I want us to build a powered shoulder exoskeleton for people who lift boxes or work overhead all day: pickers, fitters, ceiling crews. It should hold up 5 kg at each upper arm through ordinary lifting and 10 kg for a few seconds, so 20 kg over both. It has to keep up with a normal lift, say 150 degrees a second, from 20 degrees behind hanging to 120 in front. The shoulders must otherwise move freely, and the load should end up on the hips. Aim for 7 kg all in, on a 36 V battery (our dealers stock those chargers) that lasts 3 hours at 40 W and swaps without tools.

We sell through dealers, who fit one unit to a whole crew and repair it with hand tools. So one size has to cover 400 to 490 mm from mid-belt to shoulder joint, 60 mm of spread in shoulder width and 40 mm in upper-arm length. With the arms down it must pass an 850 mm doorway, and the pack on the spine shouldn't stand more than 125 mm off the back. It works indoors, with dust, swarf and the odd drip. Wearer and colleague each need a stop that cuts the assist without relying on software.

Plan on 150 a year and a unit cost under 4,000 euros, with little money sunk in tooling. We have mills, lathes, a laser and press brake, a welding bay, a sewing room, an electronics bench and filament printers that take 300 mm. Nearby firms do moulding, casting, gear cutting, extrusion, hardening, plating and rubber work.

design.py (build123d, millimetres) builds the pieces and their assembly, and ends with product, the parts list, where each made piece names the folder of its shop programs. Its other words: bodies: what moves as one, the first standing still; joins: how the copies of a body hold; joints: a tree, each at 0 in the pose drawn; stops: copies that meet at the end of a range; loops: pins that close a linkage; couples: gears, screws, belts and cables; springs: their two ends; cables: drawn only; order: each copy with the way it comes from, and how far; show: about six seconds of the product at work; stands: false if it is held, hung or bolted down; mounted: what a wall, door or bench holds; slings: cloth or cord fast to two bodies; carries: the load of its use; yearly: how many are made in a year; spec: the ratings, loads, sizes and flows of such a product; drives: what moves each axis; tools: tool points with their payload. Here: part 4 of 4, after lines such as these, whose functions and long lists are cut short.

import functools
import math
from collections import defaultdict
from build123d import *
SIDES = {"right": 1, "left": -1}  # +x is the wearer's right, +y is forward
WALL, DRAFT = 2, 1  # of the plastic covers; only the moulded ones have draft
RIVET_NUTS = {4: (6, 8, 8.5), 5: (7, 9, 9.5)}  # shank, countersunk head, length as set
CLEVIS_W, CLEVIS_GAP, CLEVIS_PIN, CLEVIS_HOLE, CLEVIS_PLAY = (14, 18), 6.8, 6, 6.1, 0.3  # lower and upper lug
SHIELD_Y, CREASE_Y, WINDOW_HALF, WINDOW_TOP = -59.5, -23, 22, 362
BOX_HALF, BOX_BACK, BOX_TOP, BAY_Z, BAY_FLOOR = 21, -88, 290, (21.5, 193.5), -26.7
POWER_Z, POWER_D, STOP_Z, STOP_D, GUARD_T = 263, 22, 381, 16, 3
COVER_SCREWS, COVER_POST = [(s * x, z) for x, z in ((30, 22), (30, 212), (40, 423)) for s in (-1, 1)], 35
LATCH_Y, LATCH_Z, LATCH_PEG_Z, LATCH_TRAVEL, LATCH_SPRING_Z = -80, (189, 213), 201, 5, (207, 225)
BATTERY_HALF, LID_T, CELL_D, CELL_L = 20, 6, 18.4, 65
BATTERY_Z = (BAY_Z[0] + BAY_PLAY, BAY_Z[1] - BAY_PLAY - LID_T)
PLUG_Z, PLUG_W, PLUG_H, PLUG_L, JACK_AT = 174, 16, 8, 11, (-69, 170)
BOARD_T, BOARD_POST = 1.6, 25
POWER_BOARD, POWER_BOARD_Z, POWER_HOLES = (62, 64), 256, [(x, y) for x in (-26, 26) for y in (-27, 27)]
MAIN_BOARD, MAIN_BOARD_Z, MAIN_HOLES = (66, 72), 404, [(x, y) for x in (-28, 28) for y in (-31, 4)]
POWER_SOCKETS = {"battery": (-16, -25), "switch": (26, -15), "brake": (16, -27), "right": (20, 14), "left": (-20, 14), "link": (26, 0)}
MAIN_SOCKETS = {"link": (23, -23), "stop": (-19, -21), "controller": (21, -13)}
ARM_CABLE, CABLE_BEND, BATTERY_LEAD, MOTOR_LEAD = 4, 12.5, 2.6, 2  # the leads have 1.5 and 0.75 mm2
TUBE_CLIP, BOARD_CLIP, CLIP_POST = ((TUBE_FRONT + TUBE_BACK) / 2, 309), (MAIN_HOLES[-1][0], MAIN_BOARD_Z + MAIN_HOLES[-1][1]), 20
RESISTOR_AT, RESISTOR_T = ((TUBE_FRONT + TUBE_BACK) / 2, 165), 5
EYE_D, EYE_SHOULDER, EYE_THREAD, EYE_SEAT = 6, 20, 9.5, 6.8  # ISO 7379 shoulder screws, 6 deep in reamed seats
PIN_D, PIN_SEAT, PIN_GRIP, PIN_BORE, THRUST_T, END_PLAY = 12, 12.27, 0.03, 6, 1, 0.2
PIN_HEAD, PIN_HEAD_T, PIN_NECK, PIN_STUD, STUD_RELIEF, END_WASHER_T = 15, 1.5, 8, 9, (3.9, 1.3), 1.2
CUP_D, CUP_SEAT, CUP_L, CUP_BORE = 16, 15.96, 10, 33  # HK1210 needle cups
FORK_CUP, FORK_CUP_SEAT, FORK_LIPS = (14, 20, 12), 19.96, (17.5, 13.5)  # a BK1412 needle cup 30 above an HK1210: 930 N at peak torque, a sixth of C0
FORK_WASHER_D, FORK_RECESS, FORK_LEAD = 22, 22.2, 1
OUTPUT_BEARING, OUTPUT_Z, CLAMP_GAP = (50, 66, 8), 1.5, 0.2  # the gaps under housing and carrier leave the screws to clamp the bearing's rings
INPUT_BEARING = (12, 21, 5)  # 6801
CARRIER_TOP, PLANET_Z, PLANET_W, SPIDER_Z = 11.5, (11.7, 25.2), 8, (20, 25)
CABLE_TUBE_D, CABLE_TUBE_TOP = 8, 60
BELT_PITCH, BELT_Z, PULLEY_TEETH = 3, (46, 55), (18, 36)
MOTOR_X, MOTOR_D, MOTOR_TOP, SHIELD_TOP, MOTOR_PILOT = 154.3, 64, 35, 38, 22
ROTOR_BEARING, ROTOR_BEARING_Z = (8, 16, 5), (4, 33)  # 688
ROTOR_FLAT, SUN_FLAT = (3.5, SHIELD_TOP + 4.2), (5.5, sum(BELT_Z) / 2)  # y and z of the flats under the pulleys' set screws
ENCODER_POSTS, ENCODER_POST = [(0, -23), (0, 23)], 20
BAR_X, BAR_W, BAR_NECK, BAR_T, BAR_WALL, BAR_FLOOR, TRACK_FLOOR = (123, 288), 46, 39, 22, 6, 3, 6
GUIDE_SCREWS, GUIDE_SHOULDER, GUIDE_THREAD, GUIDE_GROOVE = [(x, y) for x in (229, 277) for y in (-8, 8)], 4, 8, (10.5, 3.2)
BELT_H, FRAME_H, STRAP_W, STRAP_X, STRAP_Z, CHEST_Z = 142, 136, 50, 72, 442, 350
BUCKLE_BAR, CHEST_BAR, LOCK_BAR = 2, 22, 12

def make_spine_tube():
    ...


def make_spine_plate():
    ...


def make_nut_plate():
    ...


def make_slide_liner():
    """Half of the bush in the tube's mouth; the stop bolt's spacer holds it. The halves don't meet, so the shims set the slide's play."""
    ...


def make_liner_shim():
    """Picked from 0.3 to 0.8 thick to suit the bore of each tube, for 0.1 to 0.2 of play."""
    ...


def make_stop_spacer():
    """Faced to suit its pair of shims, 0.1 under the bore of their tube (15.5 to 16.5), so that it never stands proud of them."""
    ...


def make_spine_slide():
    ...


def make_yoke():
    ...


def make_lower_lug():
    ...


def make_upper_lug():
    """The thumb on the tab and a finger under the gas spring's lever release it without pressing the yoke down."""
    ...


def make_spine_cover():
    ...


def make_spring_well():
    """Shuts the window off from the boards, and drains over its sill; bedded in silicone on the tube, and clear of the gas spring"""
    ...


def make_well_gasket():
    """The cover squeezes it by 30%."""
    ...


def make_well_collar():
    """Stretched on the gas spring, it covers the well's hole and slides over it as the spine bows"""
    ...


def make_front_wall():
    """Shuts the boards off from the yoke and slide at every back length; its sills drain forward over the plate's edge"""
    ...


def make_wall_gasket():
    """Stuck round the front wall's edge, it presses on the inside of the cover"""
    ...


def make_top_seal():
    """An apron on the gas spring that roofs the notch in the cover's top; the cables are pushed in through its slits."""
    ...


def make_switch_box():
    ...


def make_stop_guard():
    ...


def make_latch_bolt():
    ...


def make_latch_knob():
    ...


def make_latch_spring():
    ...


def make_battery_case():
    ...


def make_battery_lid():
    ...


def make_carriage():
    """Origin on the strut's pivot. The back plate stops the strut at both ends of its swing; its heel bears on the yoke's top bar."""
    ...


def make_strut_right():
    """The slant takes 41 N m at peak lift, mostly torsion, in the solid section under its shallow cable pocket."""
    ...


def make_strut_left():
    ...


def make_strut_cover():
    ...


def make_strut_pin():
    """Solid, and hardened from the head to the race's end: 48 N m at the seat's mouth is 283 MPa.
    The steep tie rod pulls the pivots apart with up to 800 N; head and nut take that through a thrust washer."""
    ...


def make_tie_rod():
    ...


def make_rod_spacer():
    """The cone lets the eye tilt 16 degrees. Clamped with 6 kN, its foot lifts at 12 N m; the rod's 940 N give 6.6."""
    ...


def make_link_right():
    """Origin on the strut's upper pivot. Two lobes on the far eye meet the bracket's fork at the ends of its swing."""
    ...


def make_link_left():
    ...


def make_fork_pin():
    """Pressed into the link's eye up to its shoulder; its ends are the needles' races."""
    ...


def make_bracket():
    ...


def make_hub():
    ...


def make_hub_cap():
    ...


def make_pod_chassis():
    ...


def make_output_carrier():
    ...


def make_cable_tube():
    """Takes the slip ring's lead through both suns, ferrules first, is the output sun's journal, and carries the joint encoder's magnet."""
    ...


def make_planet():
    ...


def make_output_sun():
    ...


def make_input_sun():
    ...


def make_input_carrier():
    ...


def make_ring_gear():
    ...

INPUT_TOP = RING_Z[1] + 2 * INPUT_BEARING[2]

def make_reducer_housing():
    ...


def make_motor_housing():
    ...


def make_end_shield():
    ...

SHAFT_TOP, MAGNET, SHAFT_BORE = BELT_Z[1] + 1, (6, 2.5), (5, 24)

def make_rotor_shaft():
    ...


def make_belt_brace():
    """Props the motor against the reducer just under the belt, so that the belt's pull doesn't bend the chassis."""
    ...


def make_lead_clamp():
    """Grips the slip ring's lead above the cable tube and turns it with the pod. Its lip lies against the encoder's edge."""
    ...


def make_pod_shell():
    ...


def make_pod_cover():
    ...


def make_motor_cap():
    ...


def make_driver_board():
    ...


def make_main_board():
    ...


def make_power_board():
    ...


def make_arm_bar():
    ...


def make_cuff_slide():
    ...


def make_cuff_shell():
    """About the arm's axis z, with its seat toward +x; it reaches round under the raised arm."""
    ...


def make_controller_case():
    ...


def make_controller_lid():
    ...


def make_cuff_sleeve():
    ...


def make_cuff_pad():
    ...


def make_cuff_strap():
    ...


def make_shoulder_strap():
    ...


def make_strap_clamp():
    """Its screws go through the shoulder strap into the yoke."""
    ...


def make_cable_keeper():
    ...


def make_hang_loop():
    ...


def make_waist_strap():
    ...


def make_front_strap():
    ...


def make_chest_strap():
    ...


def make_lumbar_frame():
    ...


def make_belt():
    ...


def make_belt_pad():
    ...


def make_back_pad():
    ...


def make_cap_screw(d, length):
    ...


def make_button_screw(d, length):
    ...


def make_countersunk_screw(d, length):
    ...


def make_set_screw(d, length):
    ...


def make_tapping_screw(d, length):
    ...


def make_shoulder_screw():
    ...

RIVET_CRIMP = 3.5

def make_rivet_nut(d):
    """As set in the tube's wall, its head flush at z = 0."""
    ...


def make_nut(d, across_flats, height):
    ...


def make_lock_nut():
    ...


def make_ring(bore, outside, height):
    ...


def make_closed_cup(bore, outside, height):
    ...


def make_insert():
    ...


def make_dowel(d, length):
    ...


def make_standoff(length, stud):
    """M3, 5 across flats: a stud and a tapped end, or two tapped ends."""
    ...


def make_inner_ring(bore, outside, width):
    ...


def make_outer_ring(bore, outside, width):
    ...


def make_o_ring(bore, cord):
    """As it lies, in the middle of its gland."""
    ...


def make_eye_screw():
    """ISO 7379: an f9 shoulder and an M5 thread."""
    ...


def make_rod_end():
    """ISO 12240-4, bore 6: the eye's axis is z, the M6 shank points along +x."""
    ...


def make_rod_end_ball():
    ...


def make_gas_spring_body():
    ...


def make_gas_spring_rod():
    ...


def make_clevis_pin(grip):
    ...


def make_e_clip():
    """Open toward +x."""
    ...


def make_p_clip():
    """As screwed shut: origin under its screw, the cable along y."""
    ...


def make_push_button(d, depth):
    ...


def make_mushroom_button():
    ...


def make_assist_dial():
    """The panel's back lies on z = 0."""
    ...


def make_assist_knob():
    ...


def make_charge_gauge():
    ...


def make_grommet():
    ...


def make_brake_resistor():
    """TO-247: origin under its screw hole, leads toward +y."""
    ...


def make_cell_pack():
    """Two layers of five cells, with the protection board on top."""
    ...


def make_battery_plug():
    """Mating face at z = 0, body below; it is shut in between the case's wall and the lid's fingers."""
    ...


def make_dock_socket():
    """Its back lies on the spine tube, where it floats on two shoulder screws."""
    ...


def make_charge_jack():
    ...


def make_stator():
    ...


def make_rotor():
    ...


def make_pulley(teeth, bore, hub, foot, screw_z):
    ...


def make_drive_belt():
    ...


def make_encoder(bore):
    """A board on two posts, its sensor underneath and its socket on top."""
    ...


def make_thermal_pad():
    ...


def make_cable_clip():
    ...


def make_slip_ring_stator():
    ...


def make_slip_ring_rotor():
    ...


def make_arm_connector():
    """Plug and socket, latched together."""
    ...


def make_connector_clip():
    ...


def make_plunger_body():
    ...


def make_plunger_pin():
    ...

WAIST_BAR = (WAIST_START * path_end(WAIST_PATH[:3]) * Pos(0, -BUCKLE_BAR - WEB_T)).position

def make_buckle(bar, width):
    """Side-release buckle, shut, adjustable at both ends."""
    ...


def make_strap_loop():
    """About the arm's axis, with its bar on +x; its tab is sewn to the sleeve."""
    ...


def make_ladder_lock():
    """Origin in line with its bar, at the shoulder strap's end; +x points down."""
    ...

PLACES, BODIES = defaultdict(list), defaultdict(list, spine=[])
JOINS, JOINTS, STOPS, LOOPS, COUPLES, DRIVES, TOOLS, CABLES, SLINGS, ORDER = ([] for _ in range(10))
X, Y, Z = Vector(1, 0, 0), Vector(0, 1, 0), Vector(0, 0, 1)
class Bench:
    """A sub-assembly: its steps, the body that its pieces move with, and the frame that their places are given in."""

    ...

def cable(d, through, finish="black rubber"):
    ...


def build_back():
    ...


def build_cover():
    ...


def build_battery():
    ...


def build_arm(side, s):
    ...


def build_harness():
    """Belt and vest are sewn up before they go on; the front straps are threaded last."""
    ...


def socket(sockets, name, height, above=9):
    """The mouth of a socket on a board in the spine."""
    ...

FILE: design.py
def wire_back():
    # the buttons' leads are 100 longer than drawn, so that the cover lifts off before they are unplugged
    back, battery, pack = Bench("spine"), Bench("battery"), BATTERY_Z[0] + WALL + 2 * CELL_L + 5
    for s, colour in ((1, "red rubber"), (-1, "black rubber")):
        x = 2.5 * s
        cable(BATTERY_LEAD, battery.route(((x, -52, pack), Z), ((x, BAY_FLOOR - PLUG_L, PLUG_Z), Y)), colour)
        cable(1.5, battery.route(((-4, JACK_AT[0] + x / 2, pack), Z), ((BATTERY_HALF - 13, JACK_AT[0] + x / 2, JACK_AT[1]), X)), colour)
        end = Vector(socket(POWER_SOCKETS, "battery", POWER_BOARD_Z, 11)) + X * x
        cable(BATTERY_LEAD, back.route(((-PLUG_W / 2, -21.5, PLUG_Z + 1.5 * s), -X), ((1.5 * s - 18, -21.5, 184), Z), ((1.5 * s - 18, -21.5, 191), Z), ((1.5 * s - 18, -31, 201), -Y), ((end.X, -47, 218), Z), (end, Y)), colour)
        y, end = RESISTOR_AT[0] + 5 * s, Vector(socket(POWER_SOCKETS, "brake", POWER_BOARD_Z, 7)) + X * x / 2
        cable(1.6, back.route(((22.5, y, RESISTOR_AT[1] + 21), Z), ((21.5 + s, -24, 201), -Y), ((end.X, -41, 217), Z), (end, Y)), "white rubber")
    cable(3, back.route(((4, BOX_BACK + 28, POWER_Z - 4), Y), (socket(POWER_SOCKETS, "switch", POWER_BOARD_Z, 6), Y)))
    cable(3, back.route(((-6.5, SHIELD_Y + 11, STOP_Z), -X), (socket(MAIN_SOCKETS, "stop", MAIN_BOARD_Z, 7), Y)))
    cable(ARM_CABLE, back.route((socket(POWER_SOCKETS, "link", POWER_BOARD_Z, 4), -Y), ((25.8, -50.5, 276), Z), ((25.8, -50.5, 362), Z), (socket(MAIN_SOCKETS, "link", MAIN_BOARD_Z, 4), Y)))


MOTOR_PULLEY = (PULLEY_TEETH[0], ROTOR_BEARING[0], 15, SHIELD_TOP + 1.5, ROTOR_FLAT[1])
REDUCER_PULLEY = (PULLEY_TEETH[1], INPUT_BEARING[0], 15, INPUT_TOP, SUN_FLAT[1])

build_back()
for side_name, side_sign in SIDES.items():
    build_arm(side_name, side_sign)
wire_back()
build_cover()
build_harness()
build_battery()


def copies(piece, shape):
    return [place * shape for place in PLACES[piece]]


if __name__ == "__main__":
    assembly = Compound(children=[
        *copies("Spine tube", make_spine_tube()),  # Spine tube
        *copies("Spine plate", make_spine_plate()),  # Spine plate
        *copies("Nut plate", make_nut_plate()),  # Nut plate
        *copies("Slide liner", make_slide_liner()),  # Slide liner
        *copies("Liner shim", make_liner_shim()),  # Liner shim
        *copies("Spine slide", make_spine_slide()),  # Spine slide
        *copies("Yoke", make_yoke()),  # Yoke
        *copies("Lower lug", make_lower_lug()),  # Lower lug
        *copies("Upper lug", make_upper_lug()),  # Upper lug
        *copies("Spine cover", make_spine_cover()),  # Spine cover
        *copies("Spring well", make_spring_well()),  # Spring well
        *copies("Well gasket", make_well_gasket()),  # Well gasket
        *copies("Top seal", make_top_seal()),  # Top seal
        *copies("Switch box", make_switch_box()),  # Switch box
        *copies("Stop guard", make_stop_guard()),  # Stop guard
        *copies("Latch bolt", make_latch_bolt()),  # Latch bolt
        *copies("Latch knob", make_latch_knob()),  # Latch knob
        *copies("Battery case", make_battery_case()),  # Battery case
        *copies("Battery lid", make_battery_lid()),  # Battery lid
        *copies("Carriage", make_carriage()),  # Carriage
        *copies("Strut right", make_strut_right()),  # Strut right
        *copies("Strut left", make_strut_left()),  # Strut left
        *copies("Strut cover", make_strut_cover()),  # Strut cover
        *copies("Strut pin", make_strut_pin()),  # Strut pin
        *copies("Tie rod", make_tie_rod()),  # Tie rod
        *copies("Link right", make_link_right()),  # Link right
        *copies("Link left", make_link_left()),  # Link left
        *copies("Fork pin", make_fork_pin()),  # Fork pin
        *copies("Bracket", make_bracket()),  # Bracket
        *copies("Hub", make_hub()),  # Hub
        *copies("Hub cap", make_hub_cap()),  # Hub cap
        *copies("Pod chassis", make_pod_chassis()),  # Pod chassis
        *copies("Output carrier", make_output_carrier()),  # Output carrier
        *copies("Cable tube", make_cable_tube()),  # Cable tube
        *copies("Planet", make_planet()),  # Planet
        *copies("Output sun", make_output_sun()),  # Output sun
        *copies("Input sun", make_input_sun()),  # Input sun
        *copies("Input carrier", make_input_carrier()),  # Input carrier
        *copies("Ring gear", make_ring_gear()),  # Ring gear
        *copies("Reducer housing", make_reducer_housing()),  # Reducer housing
        *copies("Motor housing", make_motor_housing()),  # Motor housing
        *copies("End shield", make_end_shield()),  # End shield
        *copies("Rotor shaft", make_rotor_shaft()),  # Rotor shaft
        *copies("Belt brace", make_belt_brace()),  # Belt brace
        *copies("Lead clamp", make_lead_clamp()),  # Lead clamp
        *copies("Pod shell", make_pod_shell()),  # Pod shell
        *copies("Pod cover", make_pod_cover()),  # Pod cover
        *copies("Motor cap", make_motor_cap()),  # Motor cap
        *copies("Driver board", make_driver_board()),  # Driver board
        *copies("Main board", make_main_board()),  # Main board
        *copies("Power board", make_power_board()),  # Power board
        *copies("Arm bar", make_arm_bar()),  # Arm bar
        *copies("Cuff slide", make_cuff_slide()),  # Cuff slide
        *copies("Cuff shell", make_cuff_shell()),  # Cuff shell
        *copies("Cuff sleeve", make_cuff_sleeve()),  # Cuff sleeve
        *copies("Cuff pad", make_cuff_pad()),  # Cuff pad
        *copies("Cuff strap", make_cuff_strap()),  # Cuff strap
        *copies("Controller case", make_controller_case()),  # Controller case
        *copies("Controller lid", make_controller_lid()),  # Controller lid
        *copies("Shoulder strap", make_shoulder_strap()),  # Shoulder strap
        *copies("Strap clamp", make_strap_clamp()),  # Strap clamp
        *copies("Cable keeper", make_cable_keeper()),  # Cable keeper
        *copies("Waist strap", make_waist_strap()),  # Waist strap
        *copies("Front strap", make_front_strap()),  # Front strap
        *copies("Chest strap", make_chest_strap()),  # Chest strap
        *copies("Lumbar frame", make_lumbar_frame()),  # Lumbar frame
        *copies("Belt", make_belt()),  # Belt
        *copies("Belt pad", make_belt_pad()),  # Belt pad
        *copies("Back pad", make_back_pad()),  # Back pad
        *copies("Latch spring", make_latch_spring()),  # Latch spring
        *copies("Stop spacer", make_stop_spacer()),  # Stop spacer
        *copies("Rod spacer", make_rod_spacer()),  # Rod spacer
        *copies("Front wall", make_front_wall()),  # Front wall
        *copies("Wall gasket", make_wall_gasket()),  # Wall gasket
        *copies("Well collar", make_well_collar()),  # Well collar
        *copies("Hang loop", make_hang_loop()),  # Hang loop
        *copies("Cap screw M4x16", make_cap_screw(4, 16)),  # Cap screw M4x16
        *copies("Cap screw M5x25", make_cap_screw(5, 25)),  # Cap screw M5x25
        *copies("Cap screw M5x30", make_cap_screw(5, 30)),  # Cap screw M5x30
        *copies("Eye screw", make_eye_screw()),  # Eye screw
        *copies("Button screw M3x5", make_button_screw(3, 5)),  # Button screw M3x5
        *copies("Button screw M3x6", make_button_screw(3, 6)),  # Button screw M3x6
        *copies("Button screw M3x8", make_button_screw(3, 8)),  # Button screw M3x8
        *copies("Button screw M3x12", make_button_screw(3, 12)),  # Button screw M3x12
        *copies("Button screw M5x16", make_button_screw(5, 16)),  # Button screw M5x16
        *copies("Cap screw M5x20", make_cap_screw(5, 20)),  # Cap screw M5x20
        *copies("Button screw M5x30", make_button_screw(5, 30)),  # Button screw M5x30
        *copies("Countersunk screw M3x18", make_countersunk_screw(3, 18)),  # Countersunk screw M3x18
        *copies("Countersunk screw M3x45", make_countersunk_screw(3, 45)),  # Countersunk screw M3x45
        *copies("Countersunk screw M4x8", make_countersunk_screw(4, 8)),  # Countersunk screw M4x8
        *copies("Countersunk screw M4x12", make_countersunk_screw(4, 12)),  # Countersunk screw M4x12
        *copies("Countersunk screw M4x16", make_countersunk_screw(4, 16)),  # Countersunk screw M4x16
        *copies("Countersunk screw M4x20", make_countersunk_screw(4, 20)),  # Countersunk screw M4x20
        *copies("Countersunk screw M5x20", make_countersunk_screw(5, 20)),  # Countersunk screw M5x20
        *copies("Set screw M3x4", make_set_screw(3, 4)),  # Set screw M3x4
        *copies("Set screw M3x6", make_set_screw(3, 6)),  # Set screw M3x6
        *copies("Tapping screw 2.2x13", make_tapping_screw(2.2, 13)),  # Tapping screw 2.2x13
        *copies("Tapping screw 2.9x13", make_tapping_screw(2.9, 13)),  # Tapping screw 2.9x13
        *copies("Lock nut M5", make_lock_nut()),  # Lock nut M5
        *copies("Thin nut M6", make_nut(6, 10, 3)),  # Thin nut M6
        *copies("Rivet nut M4", make_rivet_nut(4)),  # Rivet nut M4
        *copies("Rivet nut M5", make_rivet_nut(5)),  # Rivet nut M5
        *copies("Washer M5", make_ring(5.3, 10, 1)),  # Washer M5
        *copies("Nylon washer M5", make_ring(5.3, 10, 1)),  # Nylon washer M5
        *copies("Insert", make_insert()),  # Insert
        *copies("Charge jack", make_charge_jack()),  # Charge jack
        *copies("Charge jack nut", make_nut(8, 13, 4)),  # Charge jack nut
        *copies("Stop pin", make_dowel(4, 12)),  # Stop pin
        *copies("Rotor bearing inner ring", make_inner_ring(*ROTOR_BEARING)),  # Rotor bearing inner ring
        *copies("Rotor bearing outer ring", make_outer_ring(*ROTOR_BEARING)),  # Rotor bearing outer ring
        *copies("Wave washer", make_ring(12.5, 15.8, 0.8)),  # Wave washer
        *copies("Input bearing inner ring", make_inner_ring(*INPUT_BEARING)),  # Input bearing inner ring
        *copies("Input bearing outer ring", make_outer_ring(*INPUT_BEARING)),  # Input bearing outer ring
        *copies("Output bearing inner ring", make_inner_ring(*OUTPUT_BEARING)),  # Output bearing inner ring
        *copies("Output bearing outer ring", make_outer_ring(*OUTPUT_BEARING)),  # Output bearing outer ring
        *copies("Fork washer", make_ring(FORK_CUP[0] + 0.2, FORK_WASHER_D, THRUST_T)),  # Fork washer
        *copies("Output planet pin", make_dowel(6, 22)),  # Output planet pin
        *copies("Input planet pin", make_dowel(6, 12)),  # Input planet pin
        *copies("Planet needle cup", make_ring(6.03, 10, PLANET_W)),  # Planet needle cup
        *copies("Strut needle cup", make_ring(PIN_D + 0.03, CUP_D, CUP_L)),  # Strut needle cup
        *copies("Fork needle cup", make_closed_cup(*FORK_CUP)),  # Fork needle cup
        *copies("Thrust washer", make_ring(PIN_D + 0.2, 19, THRUST_T)),  # Thrust washer
        *copies("Neck washer", make_ring(PIN_NECK + 0.2, PIN_HEAD, THRUST_T)),  # Neck washer
        *copies("End washer", make_ring(5.3, PIN_HEAD, END_WASHER_T)),  # End washer
        *copies("Rod end", make_rod_end()),  # Rod end
        *copies("Rod end ball", make_rod_end_ball()),  # Rod end ball
        *copies("Housing seal", make_o_ring(65.8, 1)),  # Housing seal
        *copies("Gas spring body", make_gas_spring_body()),  # Gas spring body
        *copies("Gas spring rod", make_gas_spring_rod()),  # Gas spring rod
        *copies("Lower clevis pin", make_clevis_pin(CLEVIS_W[0])),  # Lower clevis pin
        *copies("Upper clevis pin", make_clevis_pin(CLEVIS_W[1])),  # Upper clevis pin
        *copies("E-clip", make_e_clip()),  # E-clip
        *copies("Power button", make_push_button(POWER_D, 28)),  # Power button
        *copies("Power button nut", make_nut(POWER_D, 25, 3)),  # Power button nut
        *copies("Stop button", make_push_button(STOP_D, 16)),  # Stop button
        *copies("Stop button nut", make_nut(STOP_D, 19, 3)),  # Stop button nut
        *copies("Chest stop button", make_mushroom_button()),  # Chest stop button
        *copies("Assist dial", make_assist_dial()),  # Assist dial
        *copies("Assist dial nut", make_nut(7, 10, 2)),  # Assist dial nut
        *copies("Assist knob", make_assist_knob()),  # Assist knob
        *copies("Charge gauge", make_charge_gauge()),  # Charge gauge
        *copies("Cable grommet", make_grommet()),  # Cable grommet
        *copies("Brake resistor", make_brake_resistor()),  # Brake resistor
        *copies("Cell pack", make_cell_pack()),  # Cell pack
        *copies("Battery plug", make_battery_plug()),  # Battery plug
        *copies("Dock socket", make_dock_socket()),  # Dock socket
        *copies("Stator", make_stator()),  # Stator
        *copies("Rotor", make_rotor()),  # Rotor
        *copies("Motor pulley", make_pulley(*MOTOR_PULLEY)),  # Motor pulley
        *copies("Reducer pulley", make_pulley(*REDUCER_PULLEY)),  # Reducer pulley
        *copies("Drive belt", make_drive_belt()),  # Drive belt
        *copies("Motor magnet", make_ring(0, *MAGNET)),  # Motor magnet
        *copies("Joint magnet", make_ring(CABLE_TUBE_D, 18, 3)),  # Joint magnet
        *copies("Motor encoder", make_encoder(0)),  # Motor encoder
        *copies("Joint encoder", make_encoder(12)),  # Joint encoder
        *copies("Thermal pad", make_thermal_pad()),  # Thermal pad
        *copies("Board standoff", make_standoff(BOARD_POST, 0)),  # Board standoff
        *copies("Encoder standoff", make_standoff(ENCODER_POST, 4)),  # Encoder standoff
        *copies("Cover standoff", make_standoff(COVER_POST, 8)),  # Cover standoff
        *copies("Clip standoff", make_standoff(CLIP_POST, 6)),  # Clip standoff
        *copies("P-clip", make_p_clip()),  # P-clip
        *copies("Guide screw", make_shoulder_screw()),  # Guide screw
        *copies("Plunger body", make_plunger_body()),  # Plunger body
        *copies("Plunger pin", make_plunger_pin()),  # Plunger pin
        *copies("Cable clip", make_cable_clip()),  # Cable clip
        *copies("Connector clip", make_connector_clip()),  # Connector clip
        *copies("Arm connector", make_arm_connector()),  # Arm connector
        *copies("Slip ring stator", make_slip_ring_stator()),  # Slip ring stator
        *copies("Slip ring rotor", make_slip_ring_rotor()),  # Slip ring rotor
        *copies("Waist buckle", make_buckle(WAIST_BAR.X, STRAP_W)),  # Waist buckle
        *copies("Chest buckle", make_buckle(CHEST_BAR, STRAP_W / 2)),  # Chest buckle
        *copies("Strap loop", make_strap_loop()),  # Strap loop
        *copies("Ladder lock", make_ladder_lock()),  # Ladder lock
    ])


def thread(male, d, pitch, start, end):
    return {"male": male, "d": d, "pitch": pitch, "from": list(start), "to": list(end)}


def stud(length):
    return thread(True, 3, 0.5, (0, 0, 0), (0, 0, -length))


def tapped_end(top):
    return thread(False, 3, 0.5, (0, 0, top), (0, 0, top - 8))


def unit(name, material, finish, grams, *threads):
    return {"bought": name, "material": material, "finish": finish, "grams": grams, **({"threads": list(threads)} if threads else {})}


def rivet_nut(d, pitch, grams):
    tapped = thread(False, d, pitch, (0, 0, -RIVET_CRIMP), (0, 0, -RIVET_NUTS[d][2]))
    return {**unit(f"blind rivet nut M{d}, countersunk, knurled, grip 1.5 to 3", "steel", "zinc steel", grams, tapped), "set": True}


def both(**joints):
    return {f"{side} {name.replace('_', ' ')}": value for side in SIDES for name, value in joints.items()}


BRIGHT, GREY_ANODISED, BLACK_ANODISED = "#e2e2e4 anodised aluminium", "#555558 anodised aluminium", "#26252c anodised aluminium"
CHARCOAL, CLOTH = "#303136 plastic", "#1b1b1e fabric"
MOTOR = "frameless brushless motor kit 50 x 15, 36 V, 0.54 N m rated at 5 A, 1.75 N m peak, with winding thermistor"
CROSSED_ROLLER = "sealed crossed roller bearing CRBS 508, 50 x 66 x 8"
GAS_SPRING = "locking gas spring 8/16, 80 mm stroke, 110 N, rigid in compression when locked, with end eye and lever release head with eye"
ROD_END = "rod end ISO 12240-4 series K, bore 6, male M6"
PLUNGER = "spring index plunger M6 x 0.75, pin 3"
SLIP_RING = "capsule slip ring 12.5 x 15, eight rings of 2 A, 240 V, with flying leads"

MADE = {
    "Spine tube": ("aluminium 6063-T6", BLACK_ANODISED),
    "Spine plate": ("aluminium 5052-H32", BLACK_ANODISED),
    "Nut plate": ("stainless steel 304", "stainless steel"),
    "Slide liner": ("acetal (POM)", "black plastic"),
    "Liner shim": ("aluminium 5052-H32", "aluminium"),
    "Spine slide": ("aluminium 7075-T6", BRIGHT),
    "Yoke": ("aluminium 7075-T6", BRIGHT),
    "Lower lug": ("aluminium 6061-T6", BRIGHT),
    "Upper lug": ("aluminium 6061-T6", BRIGHT),
    "Spine cover": ("ABS", CHARCOAL),
    "Spring well": ("ABS", "black plastic"),
    "Well gasket": ("foam", "black rubber"),
    "Top seal": ("rubber EPDM", "black rubber"),
    "Switch box": ("ABS", CHARCOAL),
    "Stop guard": ("ABS", "#b01e28 plastic"),
    "Latch bolt": ("PETG", CHARCOAL),
    "Latch knob": ("PETG", "#4a4a4e plastic"),
    "Battery case": ("ABS V0", CHARCOAL),
    "Battery lid": ("ABS V0", CHARCOAL),
    "Carriage": ("aluminium 7075-T6", "#77777a anodised aluminium"),
    "Strut right": ("aluminium 7075-T6", BRIGHT),
    "Strut left": ("aluminium 7075-T6", BRIGHT),
    "Strut cover": ("aluminium 5052-H32", GREY_ANODISED),
    "Strut pin": ("bearing steel 100Cr6", "steel"),
    "Tie rod": ("aluminium 7075-T6", BRIGHT),
    "Link right": ("aluminium 7075-T6", BRIGHT),
    "Link left": ("aluminium 7075-T6", BRIGHT),
    "Fork pin": ("bearing steel 100Cr6", "steel"),
    "Bracket": ("aluminium 6061-T6", GREY_ANODISED),
    "Hub": ("aluminium 6061-T6", BRIGHT),
    "Hub cap": ("aluminium 5052-H32", BRIGHT),
    "Pod chassis": ("aluminium 6061-T6", BRIGHT),
    "Output carrier": ("aluminium 7075-T6", "aluminium"),
    "Cable tube": ("brass C360", "brass"),
    "Planet": ("case-hardening steel 16MnCr5", "steel"),
    "Output sun": ("case-hardening steel 16MnCr5", "steel"),
    "Input sun": ("case-hardening steel 16MnCr5", "steel"),
    "Input carrier": ("steel C45", "blackened steel"),
    "Ring gear": ("alloy steel 42CrMo4", "steel"),
    "Reducer housing": ("aluminium 6061-T6", "aluminium"),
    "Motor housing": ("aluminium 6061-T6", "aluminium"),
    "End shield": ("aluminium 6061-T6", "aluminium"),
    "Rotor shaft": ("stainless steel 303", "stainless steel"),
    "Belt brace": ("aluminium 5052-H32", "aluminium"),
    "Lead clamp": ("PETG", CHARCOAL),
    "Pod shell": ("ABS", "white plastic"),
    "Pod cover": ("ABS", "#3c3a40 plastic"),
    "Motor cap": ("aluminium 5052-H32", "white paint"),
    "Driver board": ("FR4", "green plastic"),
    "Main board": ("FR4", "green plastic"),
    "Power board": ("FR4", "green plastic"),
    "Arm bar": ("aluminium 6061-T6", BLACK_ANODISED),
    "Cuff slide": ("acetal (POM)", "black plastic"),
    "Cuff shell": ("PETG", CHARCOAL),
    "Cuff sleeve": ("fabric", CLOTH),
    "Cuff pad": ("foam", CLOTH),
    "Cuff strap": ("fabric", CLOTH),
    "Controller case": ("ABS", CHARCOAL),
    "Controller lid": ("ABS", "yellow plastic"),
    "Shoulder strap": ("fabric", CLOTH),
    "Strap clamp": ("aluminium 5052-H32", BLACK_ANODISED),
    "Cable keeper": ("fabric", CLOTH),
    "Waist strap": ("fabric", CLOTH),
    "Front strap": ("fabric", CLOTH),
    "Chest strap": ("fabric", CLOTH),
    "Lumbar frame": ("PP", "#3a3a3d plastic"),
    "Belt": ("fabric", CLOTH),
    "Belt pad": ("foam", CLOTH),
    "Back pad": ("fabric", CLOTH),
    "Latch spring": ("stainless steel 304", "stainless steel"),
    "Stop spacer": ("stainless steel 303", "stainless steel"),
    "Rod spacer": ("alloy steel 42CrMo4", "zinc steel"),
    "Front wall": ("ABS", "black plastic"),
    "Wall gasket": ("foam", "black rubber"),
    "Well collar": ("rubber EPDM", "black rubber"),
    "Hang loop": ("fabric", CLOTH),
}
BOUGHT = {
    "Cap screw M4x16": {"bought": "ISO4762 M4x16"},
    "Cap screw M5x25": {"bought": "ISO4762 M5x25"},
    "Cap screw M5x30": {"bought": "ISO4762 M5x30"},
    "Eye screw": unit(f"shoulder screw ISO 7379 {EYE_D} x {EYE_SHOULDER}, M5, class 12.9, zinc flake", "hardened steel", "zinc steel", 8, thread(True, 5, 0.8, (0, 0, -EYE_SHOULDER), (0, 0, -EYE_SHOULDER - EYE_THREAD))),
    "Button screw M3x5": {"bought": "ISO7380 M3x5"},
    "Button screw M3x6": {"bought": "ISO7380 M3x6", "material": "stainless steel", "finish": "stainless steel"},
    "Button screw M3x8": {"bought": "ISO7380 M3x8"},

    "Button screw M3x12": {"bought": "ISO7380 M3x12"},
    "Button screw M5x16": {"bought": "ISO7380 M5x16"},
    "Cap screw M5x20": {"bought": "ISO4762 M5x20", "material": "stainless steel", "finish": "stainless steel"},
    "Button screw M5x30": {"bought": "ISO7380 M5x30"},
    "Countersunk screw M3x18": {"bought": "ISO10642 M3x18"},
    "Countersunk screw M3x45": {"bought": "ISO10642 M3x45"},
    "Countersunk screw M4x8": {"bought": "ISO10642 M4x8"},
    "Countersunk screw M4x12": {"bought": "ISO10642 M4x12"},
    "Countersunk screw M4x16": {"bought": "ISO10642 M4x16"},
    "Countersunk screw M4x20": {"bought": "ISO10642 M4x20"},
    "Countersunk screw M5x20": {"bought": "ISO10642 M5x20"},
    "Set screw M3x4": {"bought": "ISO4026 M3x4"},
    "Set screw M3x6": {"bought": "ISO4026 M3x6"},
    "Tapping screw 2.2x13": {"bought": "TAPPING 2.2x13"},
    "Tapping screw 2.9x13": {"bought": "TAPPING 2.9x13"},
    "Lock nut M5": {"bought": "ISO7040 M5"},
    "Thin nut M6": {"bought": "ISO4035 M6", "material": "stainless steel", "finish": "stainless steel"},
    "Rivet nut M4": rivet_nut(4, 0.7, 1.2),
    "Rivet nut M5": rivet_nut(5, 0.8, 1.7),
    "Washer M5": {"bought": "ISO7089 M5"},
    "Nylon washer M5": {"bought": "NYLON M5"},
    "Insert": {"bought": "INSERT M3x6"},
    "Charge jack": {"bought": "JACK 5.5x2.1"},
    "Charge jack nut": {"bought": "ISO4035 M8x1"},
    "Stop pin": unit("hardened dowel ISO 8734 4 x 12", "hardened steel", "steel", 1.2),
    "Rotor bearing inner ring": {"bought": "BEARING 688"},
    "Rotor bearing outer ring": {"bought": "BEARING 688"},
    "Wave washer": {**unit("wave spring washer 12.5 x 15.8 for a 688 bearing, free height 1.5, 20 N at 0.6", "spring steel", "steel", 0.1), "flexible": True},
    "Input bearing inner ring": {"bought": "BEARING 6801"},
    "Input bearing outer ring": {"bought": "BEARING 6801"},
    "Output bearing inner ring": unit(CROSSED_ROLLER, "steel", "steel", 30),
    "Output bearing outer ring": unit(CROSSED_ROLLER, "steel", "steel", 54),
    "Fork washer": unit("polymer thrust washer 14 x 22 x 1", "acetal", "black plastic", 0.3),
    "Output planet pin": unit("hardened dowel ISO 8734 6 x 22", "hardened steel", "steel", 4.9),
    "Input planet pin": unit("hardened dowel ISO 8734 6 x 12", "hardened steel", "steel", 2.7),
    "Planet needle cup": unit("drawn cup needle bearing HK0608", "steel", "steel", 2.1),
    "Strut needle cup": unit("drawn cup needle bearing HK1210", "steel", "steel", 4.6),
    "Fork needle cup": unit("closed-end drawn cup needle bearing BK1412", "steel", "steel", 12),
    "Thrust washer": unit("polymer thrust washer 12 x 19 x 1", "acetal", "black plastic", 0.3),
    "Neck washer": unit("polymer thrust washer 8 x 15 x 1", "acetal", "black plastic", 0.2),
    "End washer": unit("large washer ISO 7093 5.3 x 15 x 1.2", "stainless steel", "stainless steel", 1.5),
    "Rod end": unit(ROD_END, "stainless steel", "stainless steel", 15, thread(True, EYE_D, 1, (14, 0, 0), (36, 0, 0))),
    "Rod end ball": unit(ROD_END, "stainless steel", "stainless steel", 5),
    "Housing seal": {"bought": "ORING 66x1"},
    "Gas spring body": unit(GAS_SPRING, "steel", "#5a78c8 paint", 128),
    "Gas spring rod": unit(GAS_SPRING, "steel", "chrome", 55),
    "Lower clevis pin": unit(f"grooved clevis pin {CLEVIS_PIN}, grip {CLEVIS_W[0]}", "stainless steel", "stainless steel", 4.4),
    "Upper clevis pin": unit(f"grooved clevis pin {CLEVIS_PIN}, grip {CLEVIS_W[1]}", "stainless steel", "stainless steel", 5.3),
    "E-clip": {"bought": "DIN6799 4"},
    "Power button": unit("latching push button switch 22 mm, two poles, 48 V DC 1 A", "plastic", "#e8e8ea plastic", 22, thread(True, POWER_D, 1, (0, 0, 0), (0, 0, -11))),
    "Power button nut": unit("panel nut M22 x 1", "brass", "steel", 3, thread(False, POWER_D, 1, (0, 0, 0), (0, 0, 3))),
    "Stop button": unit("latching stop button switch 16 mm, short body, two normally closed contacts, 48 V DC 1 A", "plastic", "#d8a8a8 plastic", 9, thread(True, STOP_D, 1, (0, 0, 0), (0, 0, -11))),
    "Stop button nut": unit("panel nut M16 x 1", "brass", "steel", 2, thread(False, STOP_D, 1, (0, 0, 0), (0, 0, 3))),
    "Chest stop button": unit("latching mushroom stop button switch 16 mm, short body, two normally closed contacts, 48 V DC 1 A", "plastic", "#c81e1e plastic", 15, thread(True, STOP_D, 1, (0, 0, 0), (0, 0, -11))),
    "Assist dial": unit("sealed rotary potentiometer 9 mm, 10k, with detents and knurled shaft", "zinc", "steel", 6, thread(True, 7, 0.75, (0, 0, 0), (0, 0, 6))),
    "Assist dial nut": unit("panel nut M7 x 0.75", "brass", "steel", 0.8, thread(False, 7, 0.75, (0, 0, 0), (0, 0, 2))),
    "Assist knob": unit("push-on knob 17 for a 6 mm knurled shaft", "ABS", "black plastic", 2),
    "Charge gauge": unit("battery gauge module for 10S lithium-ion, 36 V, LED bar and low-charge buzzer", "ABS", "#2e7d4f plastic", 5),
    "Cable grommet": unit("strain relief grommet for 4 mm cable", "rubber", "black rubber", 0.4),
    "Brake resistor": unit("thick-film power resistor 27 ohm, TO-247, insulated", "ceramic", "black plastic", 4),
    "Cell pack": unit("lithium-ion battery pack 10S1P 18650, 36 V 3.5 Ah, with protection board, fuse and thermistor", "lithium-ion cells", "#3a6ea8 plastic", 500),
    "Battery plug": unit("blind-mate two-pole panel connector, female, 60 V 15 A", "PA6", "yellow plastic", 3),
    "Dock socket": unit("blind-mate two-pole connector, male, floating, 60 V 15 A", "PA6", "yellow plastic", 4),
    "Stator": unit(MOTOR, "steel and copper", "copper", 100),
    "Rotor": unit(MOTOR, "steel", "steel", 55),
    "Motor pulley": unit("timing pulley HTD 3M, 18 teeth, bore 8", "aluminium", "aluminium", 7, thread(False, 3, 0.5, (0, 4, MOTOR_PULLEY[-1]), (0, 7.5, MOTOR_PULLEY[-1]))),
    "Reducer pulley": unit("timing pulley HTD 3M, 36 teeth, bore 12", "aluminium", "aluminium", 23, thread(False, 3, 0.5, (0, 6, REDUCER_PULLEY[-1]), (0, 16, REDUCER_PULLEY[-1]))),
    "Drive belt": unit("timing belt HTD 390-3M-9", "rubber", "black rubber", 9),
    "Motor magnet": unit("diametric encoder magnet 6 x 2.5", "NdFeB", "steel", 0.5),
    "Joint magnet": unit("diametric encoder ring magnet 8 x 18 x 3", "NdFeB", "steel", 4.5),
    "Motor encoder": unit("on-axis magnetic encoder module, 14 bit, SPI, 3.3 V", "FR4", "green plastic", 4),
    "Joint encoder": unit("absolute through-hole magnetic encoder module, 14 bit, SPI, 3.3 V", "FR4", "green plastic", 4),
    "Thermal pad": unit("self-adhesive thermal pad 20 x 42 x 1", "silicone", "grey rubber", 2),
    "Board standoff": unit("hexagon standoff M3 x 25, female-female", "aluminium", "aluminium", 1.2, tapped_end(8), tapped_end(BOARD_POST)),
    "Encoder standoff": unit("hexagon standoff M3 x 20, male-female, stud 4", "aluminium", "aluminium", 1.1, stud(4), tapped_end(ENCODER_POST)),
    "Cover standoff": unit("hexagon standoff M3 x 35, male-female", "aluminium", "aluminium", 2, stud(8), tapped_end(COVER_POST)),
    "Clip standoff": unit("hexagon standoff M3 x 20, male-female, stud 6", "aluminium", "aluminium", 1.1, stud(6), tapped_end(CLIP_POST)),
    "P-clip": unit("screw-down P-clip for 4 mm cable, strain relief, closes to 3.8", "PA6", "black plastic", 0.2),
    "Guide screw": unit(f"low-head shoulder screw 5 x {GUIDE_SHOULDER}, M4", "stainless steel", "stainless steel", 2.4, thread(True, 4, 0.7, (0, 0, -GUIDE_SHOULDER), (0, 0, -GUIDE_SHOULDER - GUIDE_THREAD))),
    "Plunger body": unit(PLUNGER, "steel", "blackened steel", 2.5, thread(True, 6, 0.75, (0, 0, 0), (0, 0, -BAR_WALL))),
    "Plunger pin": unit(PLUNGER, "stainless steel", "stainless steel", 3),
    "Cable clip": unit("self-adhesive cable clip for 4 mm cable", "PA6", "black plastic", 0.4),
    "Connector clip": unit("self-adhesive connector clip, 10 wide", "PA6", "black plastic", 0.7),
    "Arm connector": unit("keyed wire-to-wire plug and socket Micro-Fit 2 x 2, 8.5 A", "PA6", "black plastic", 3),
    "Slip ring stator": unit(SLIP_RING, "aluminium", "black plastic", 4),
    "Slip ring rotor": unit(SLIP_RING, "plastic", "black plastic", 2),
    "Waist buckle": unit("side-release buckle for 50 mm webbing", "acetal", "black plastic", 28),
    "Chest buckle": unit("side-release buckle for 25 mm webbing", "acetal", "black plastic", 9),
    "Strap loop": unit("sew-on strap loop for 50 mm webbing, with steel bar", "PA6", "black plastic", 6),
    "Ladder lock": unit("ladder-lock buckle for 25 mm webbing", "acetal", "black plastic", 4),
}

product = {
    "name": "Powered shoulder exoskeleton",
    "yearly": 150,
    "pieces": {**{name: {"folder": name.lower().replace(" ", "_"), "material": material, "finish": finish} for name, (material, finish) in MADE.items()}, **BOUGHT},
    "bodies": dict(BODIES),
    "joins": JOINS,
    "joints": JOINTS,
    "stops": STOPS,
    "loops": LOOPS,
    "couples": COUPLES,
    "drives": DRIVES,
    "tools": TOOLS,
    "slings": SLINGS,
    "springs": [{"copy": "Latch spring-1", "from": ["spine", [0, LATCH_Y, LATCH_SPRING_Z[1]]], "to": ["latch", [0, LATCH_Y, LATCH_SPRING_Z[0]]]}],
    # Rails: 36 V, 10 A peak: cell pack > dock socket > two 1.5 mm2 leads > XT30 inlet and 12 A fuse on the power board
    #        36 V drive, 5 A peak and a 5 A fuse an arm: through two transistors in series; above 43.7 V a chopper puts the braking energy into the brake resistor
    #        36 V logic, 0.5 A fuse: through the power button > 5 V converter, and over the link cable to the charge gauge
    #        5 V, 0.5 A: link cable, with CAN > main board, whose 3.3 V feeds the controller, the trunk's IMU and the assist dial
    #        12 V, 0.2 A for the gates and 3.3 V, 0.1 A for controller and encoders: on each driver board
    # Stop: each transistor is held on by a loop of its own, through link cable, back stop, chest stop (4 mm cable, nine cores) and power button; any of them cuts both drives
    # Dial: three cores of its own between end resistors, so it reads 0.3 to 2.3 V; an open core reads 0 or over 2.8 V, which means no assist; the input is clamped
    # Each arm: 4 mm cable (2 x 0.5 mm2 drive, 2 x 0.14 CAN) through strut, link and bracket > connector > slip ring (three rings a pole, two for CAN) > driver board;
    #        the rotor's lead ends in four ferrules, which pass the cable tube and then push into the spring terminals of a keyed plug (FMC 1,5/4, 8 A);
    #        motor: three-phase bridge (9.3 A peak), three 0.75 mm2 leads; its thermistor, by which the driver cuts the torque back: white leads;
    #        motor encoder and joint encoder: SPI, grey cables; no brake, no fan
    "cables": CABLES,
    "order": ORDER,
    "show": [
        {"move": both(lift=45, shoulder_swing=-25, strut_swing=15), "seconds": 1.2},
        {"move": both(lift=130, shoulder_swing=-10, strut_swing=22), "seconds": 1.6},
        {"move": both(lift=90, shoulder_swing=36, strut_swing=-18), "seconds": 1.6},
        {"move": both(lift=0, shoulder_swing=0, strut_swing=0), "seconds": 1.6},
    ],
    "carries": [{"on": [tool["on"]], "newtons": 100} for tool in TOOLS],  # peak lift: 20 kg on both arms together
    "stands": False,
    "mounted": ["Lumbar frame-1", "Spine plate-1"],  # not bolted down, but strapped to the wearer's hips and shoulders
    "spec": {"grams": 7000, "volts": 36, "watts": 40, "run_hours": 3},
}
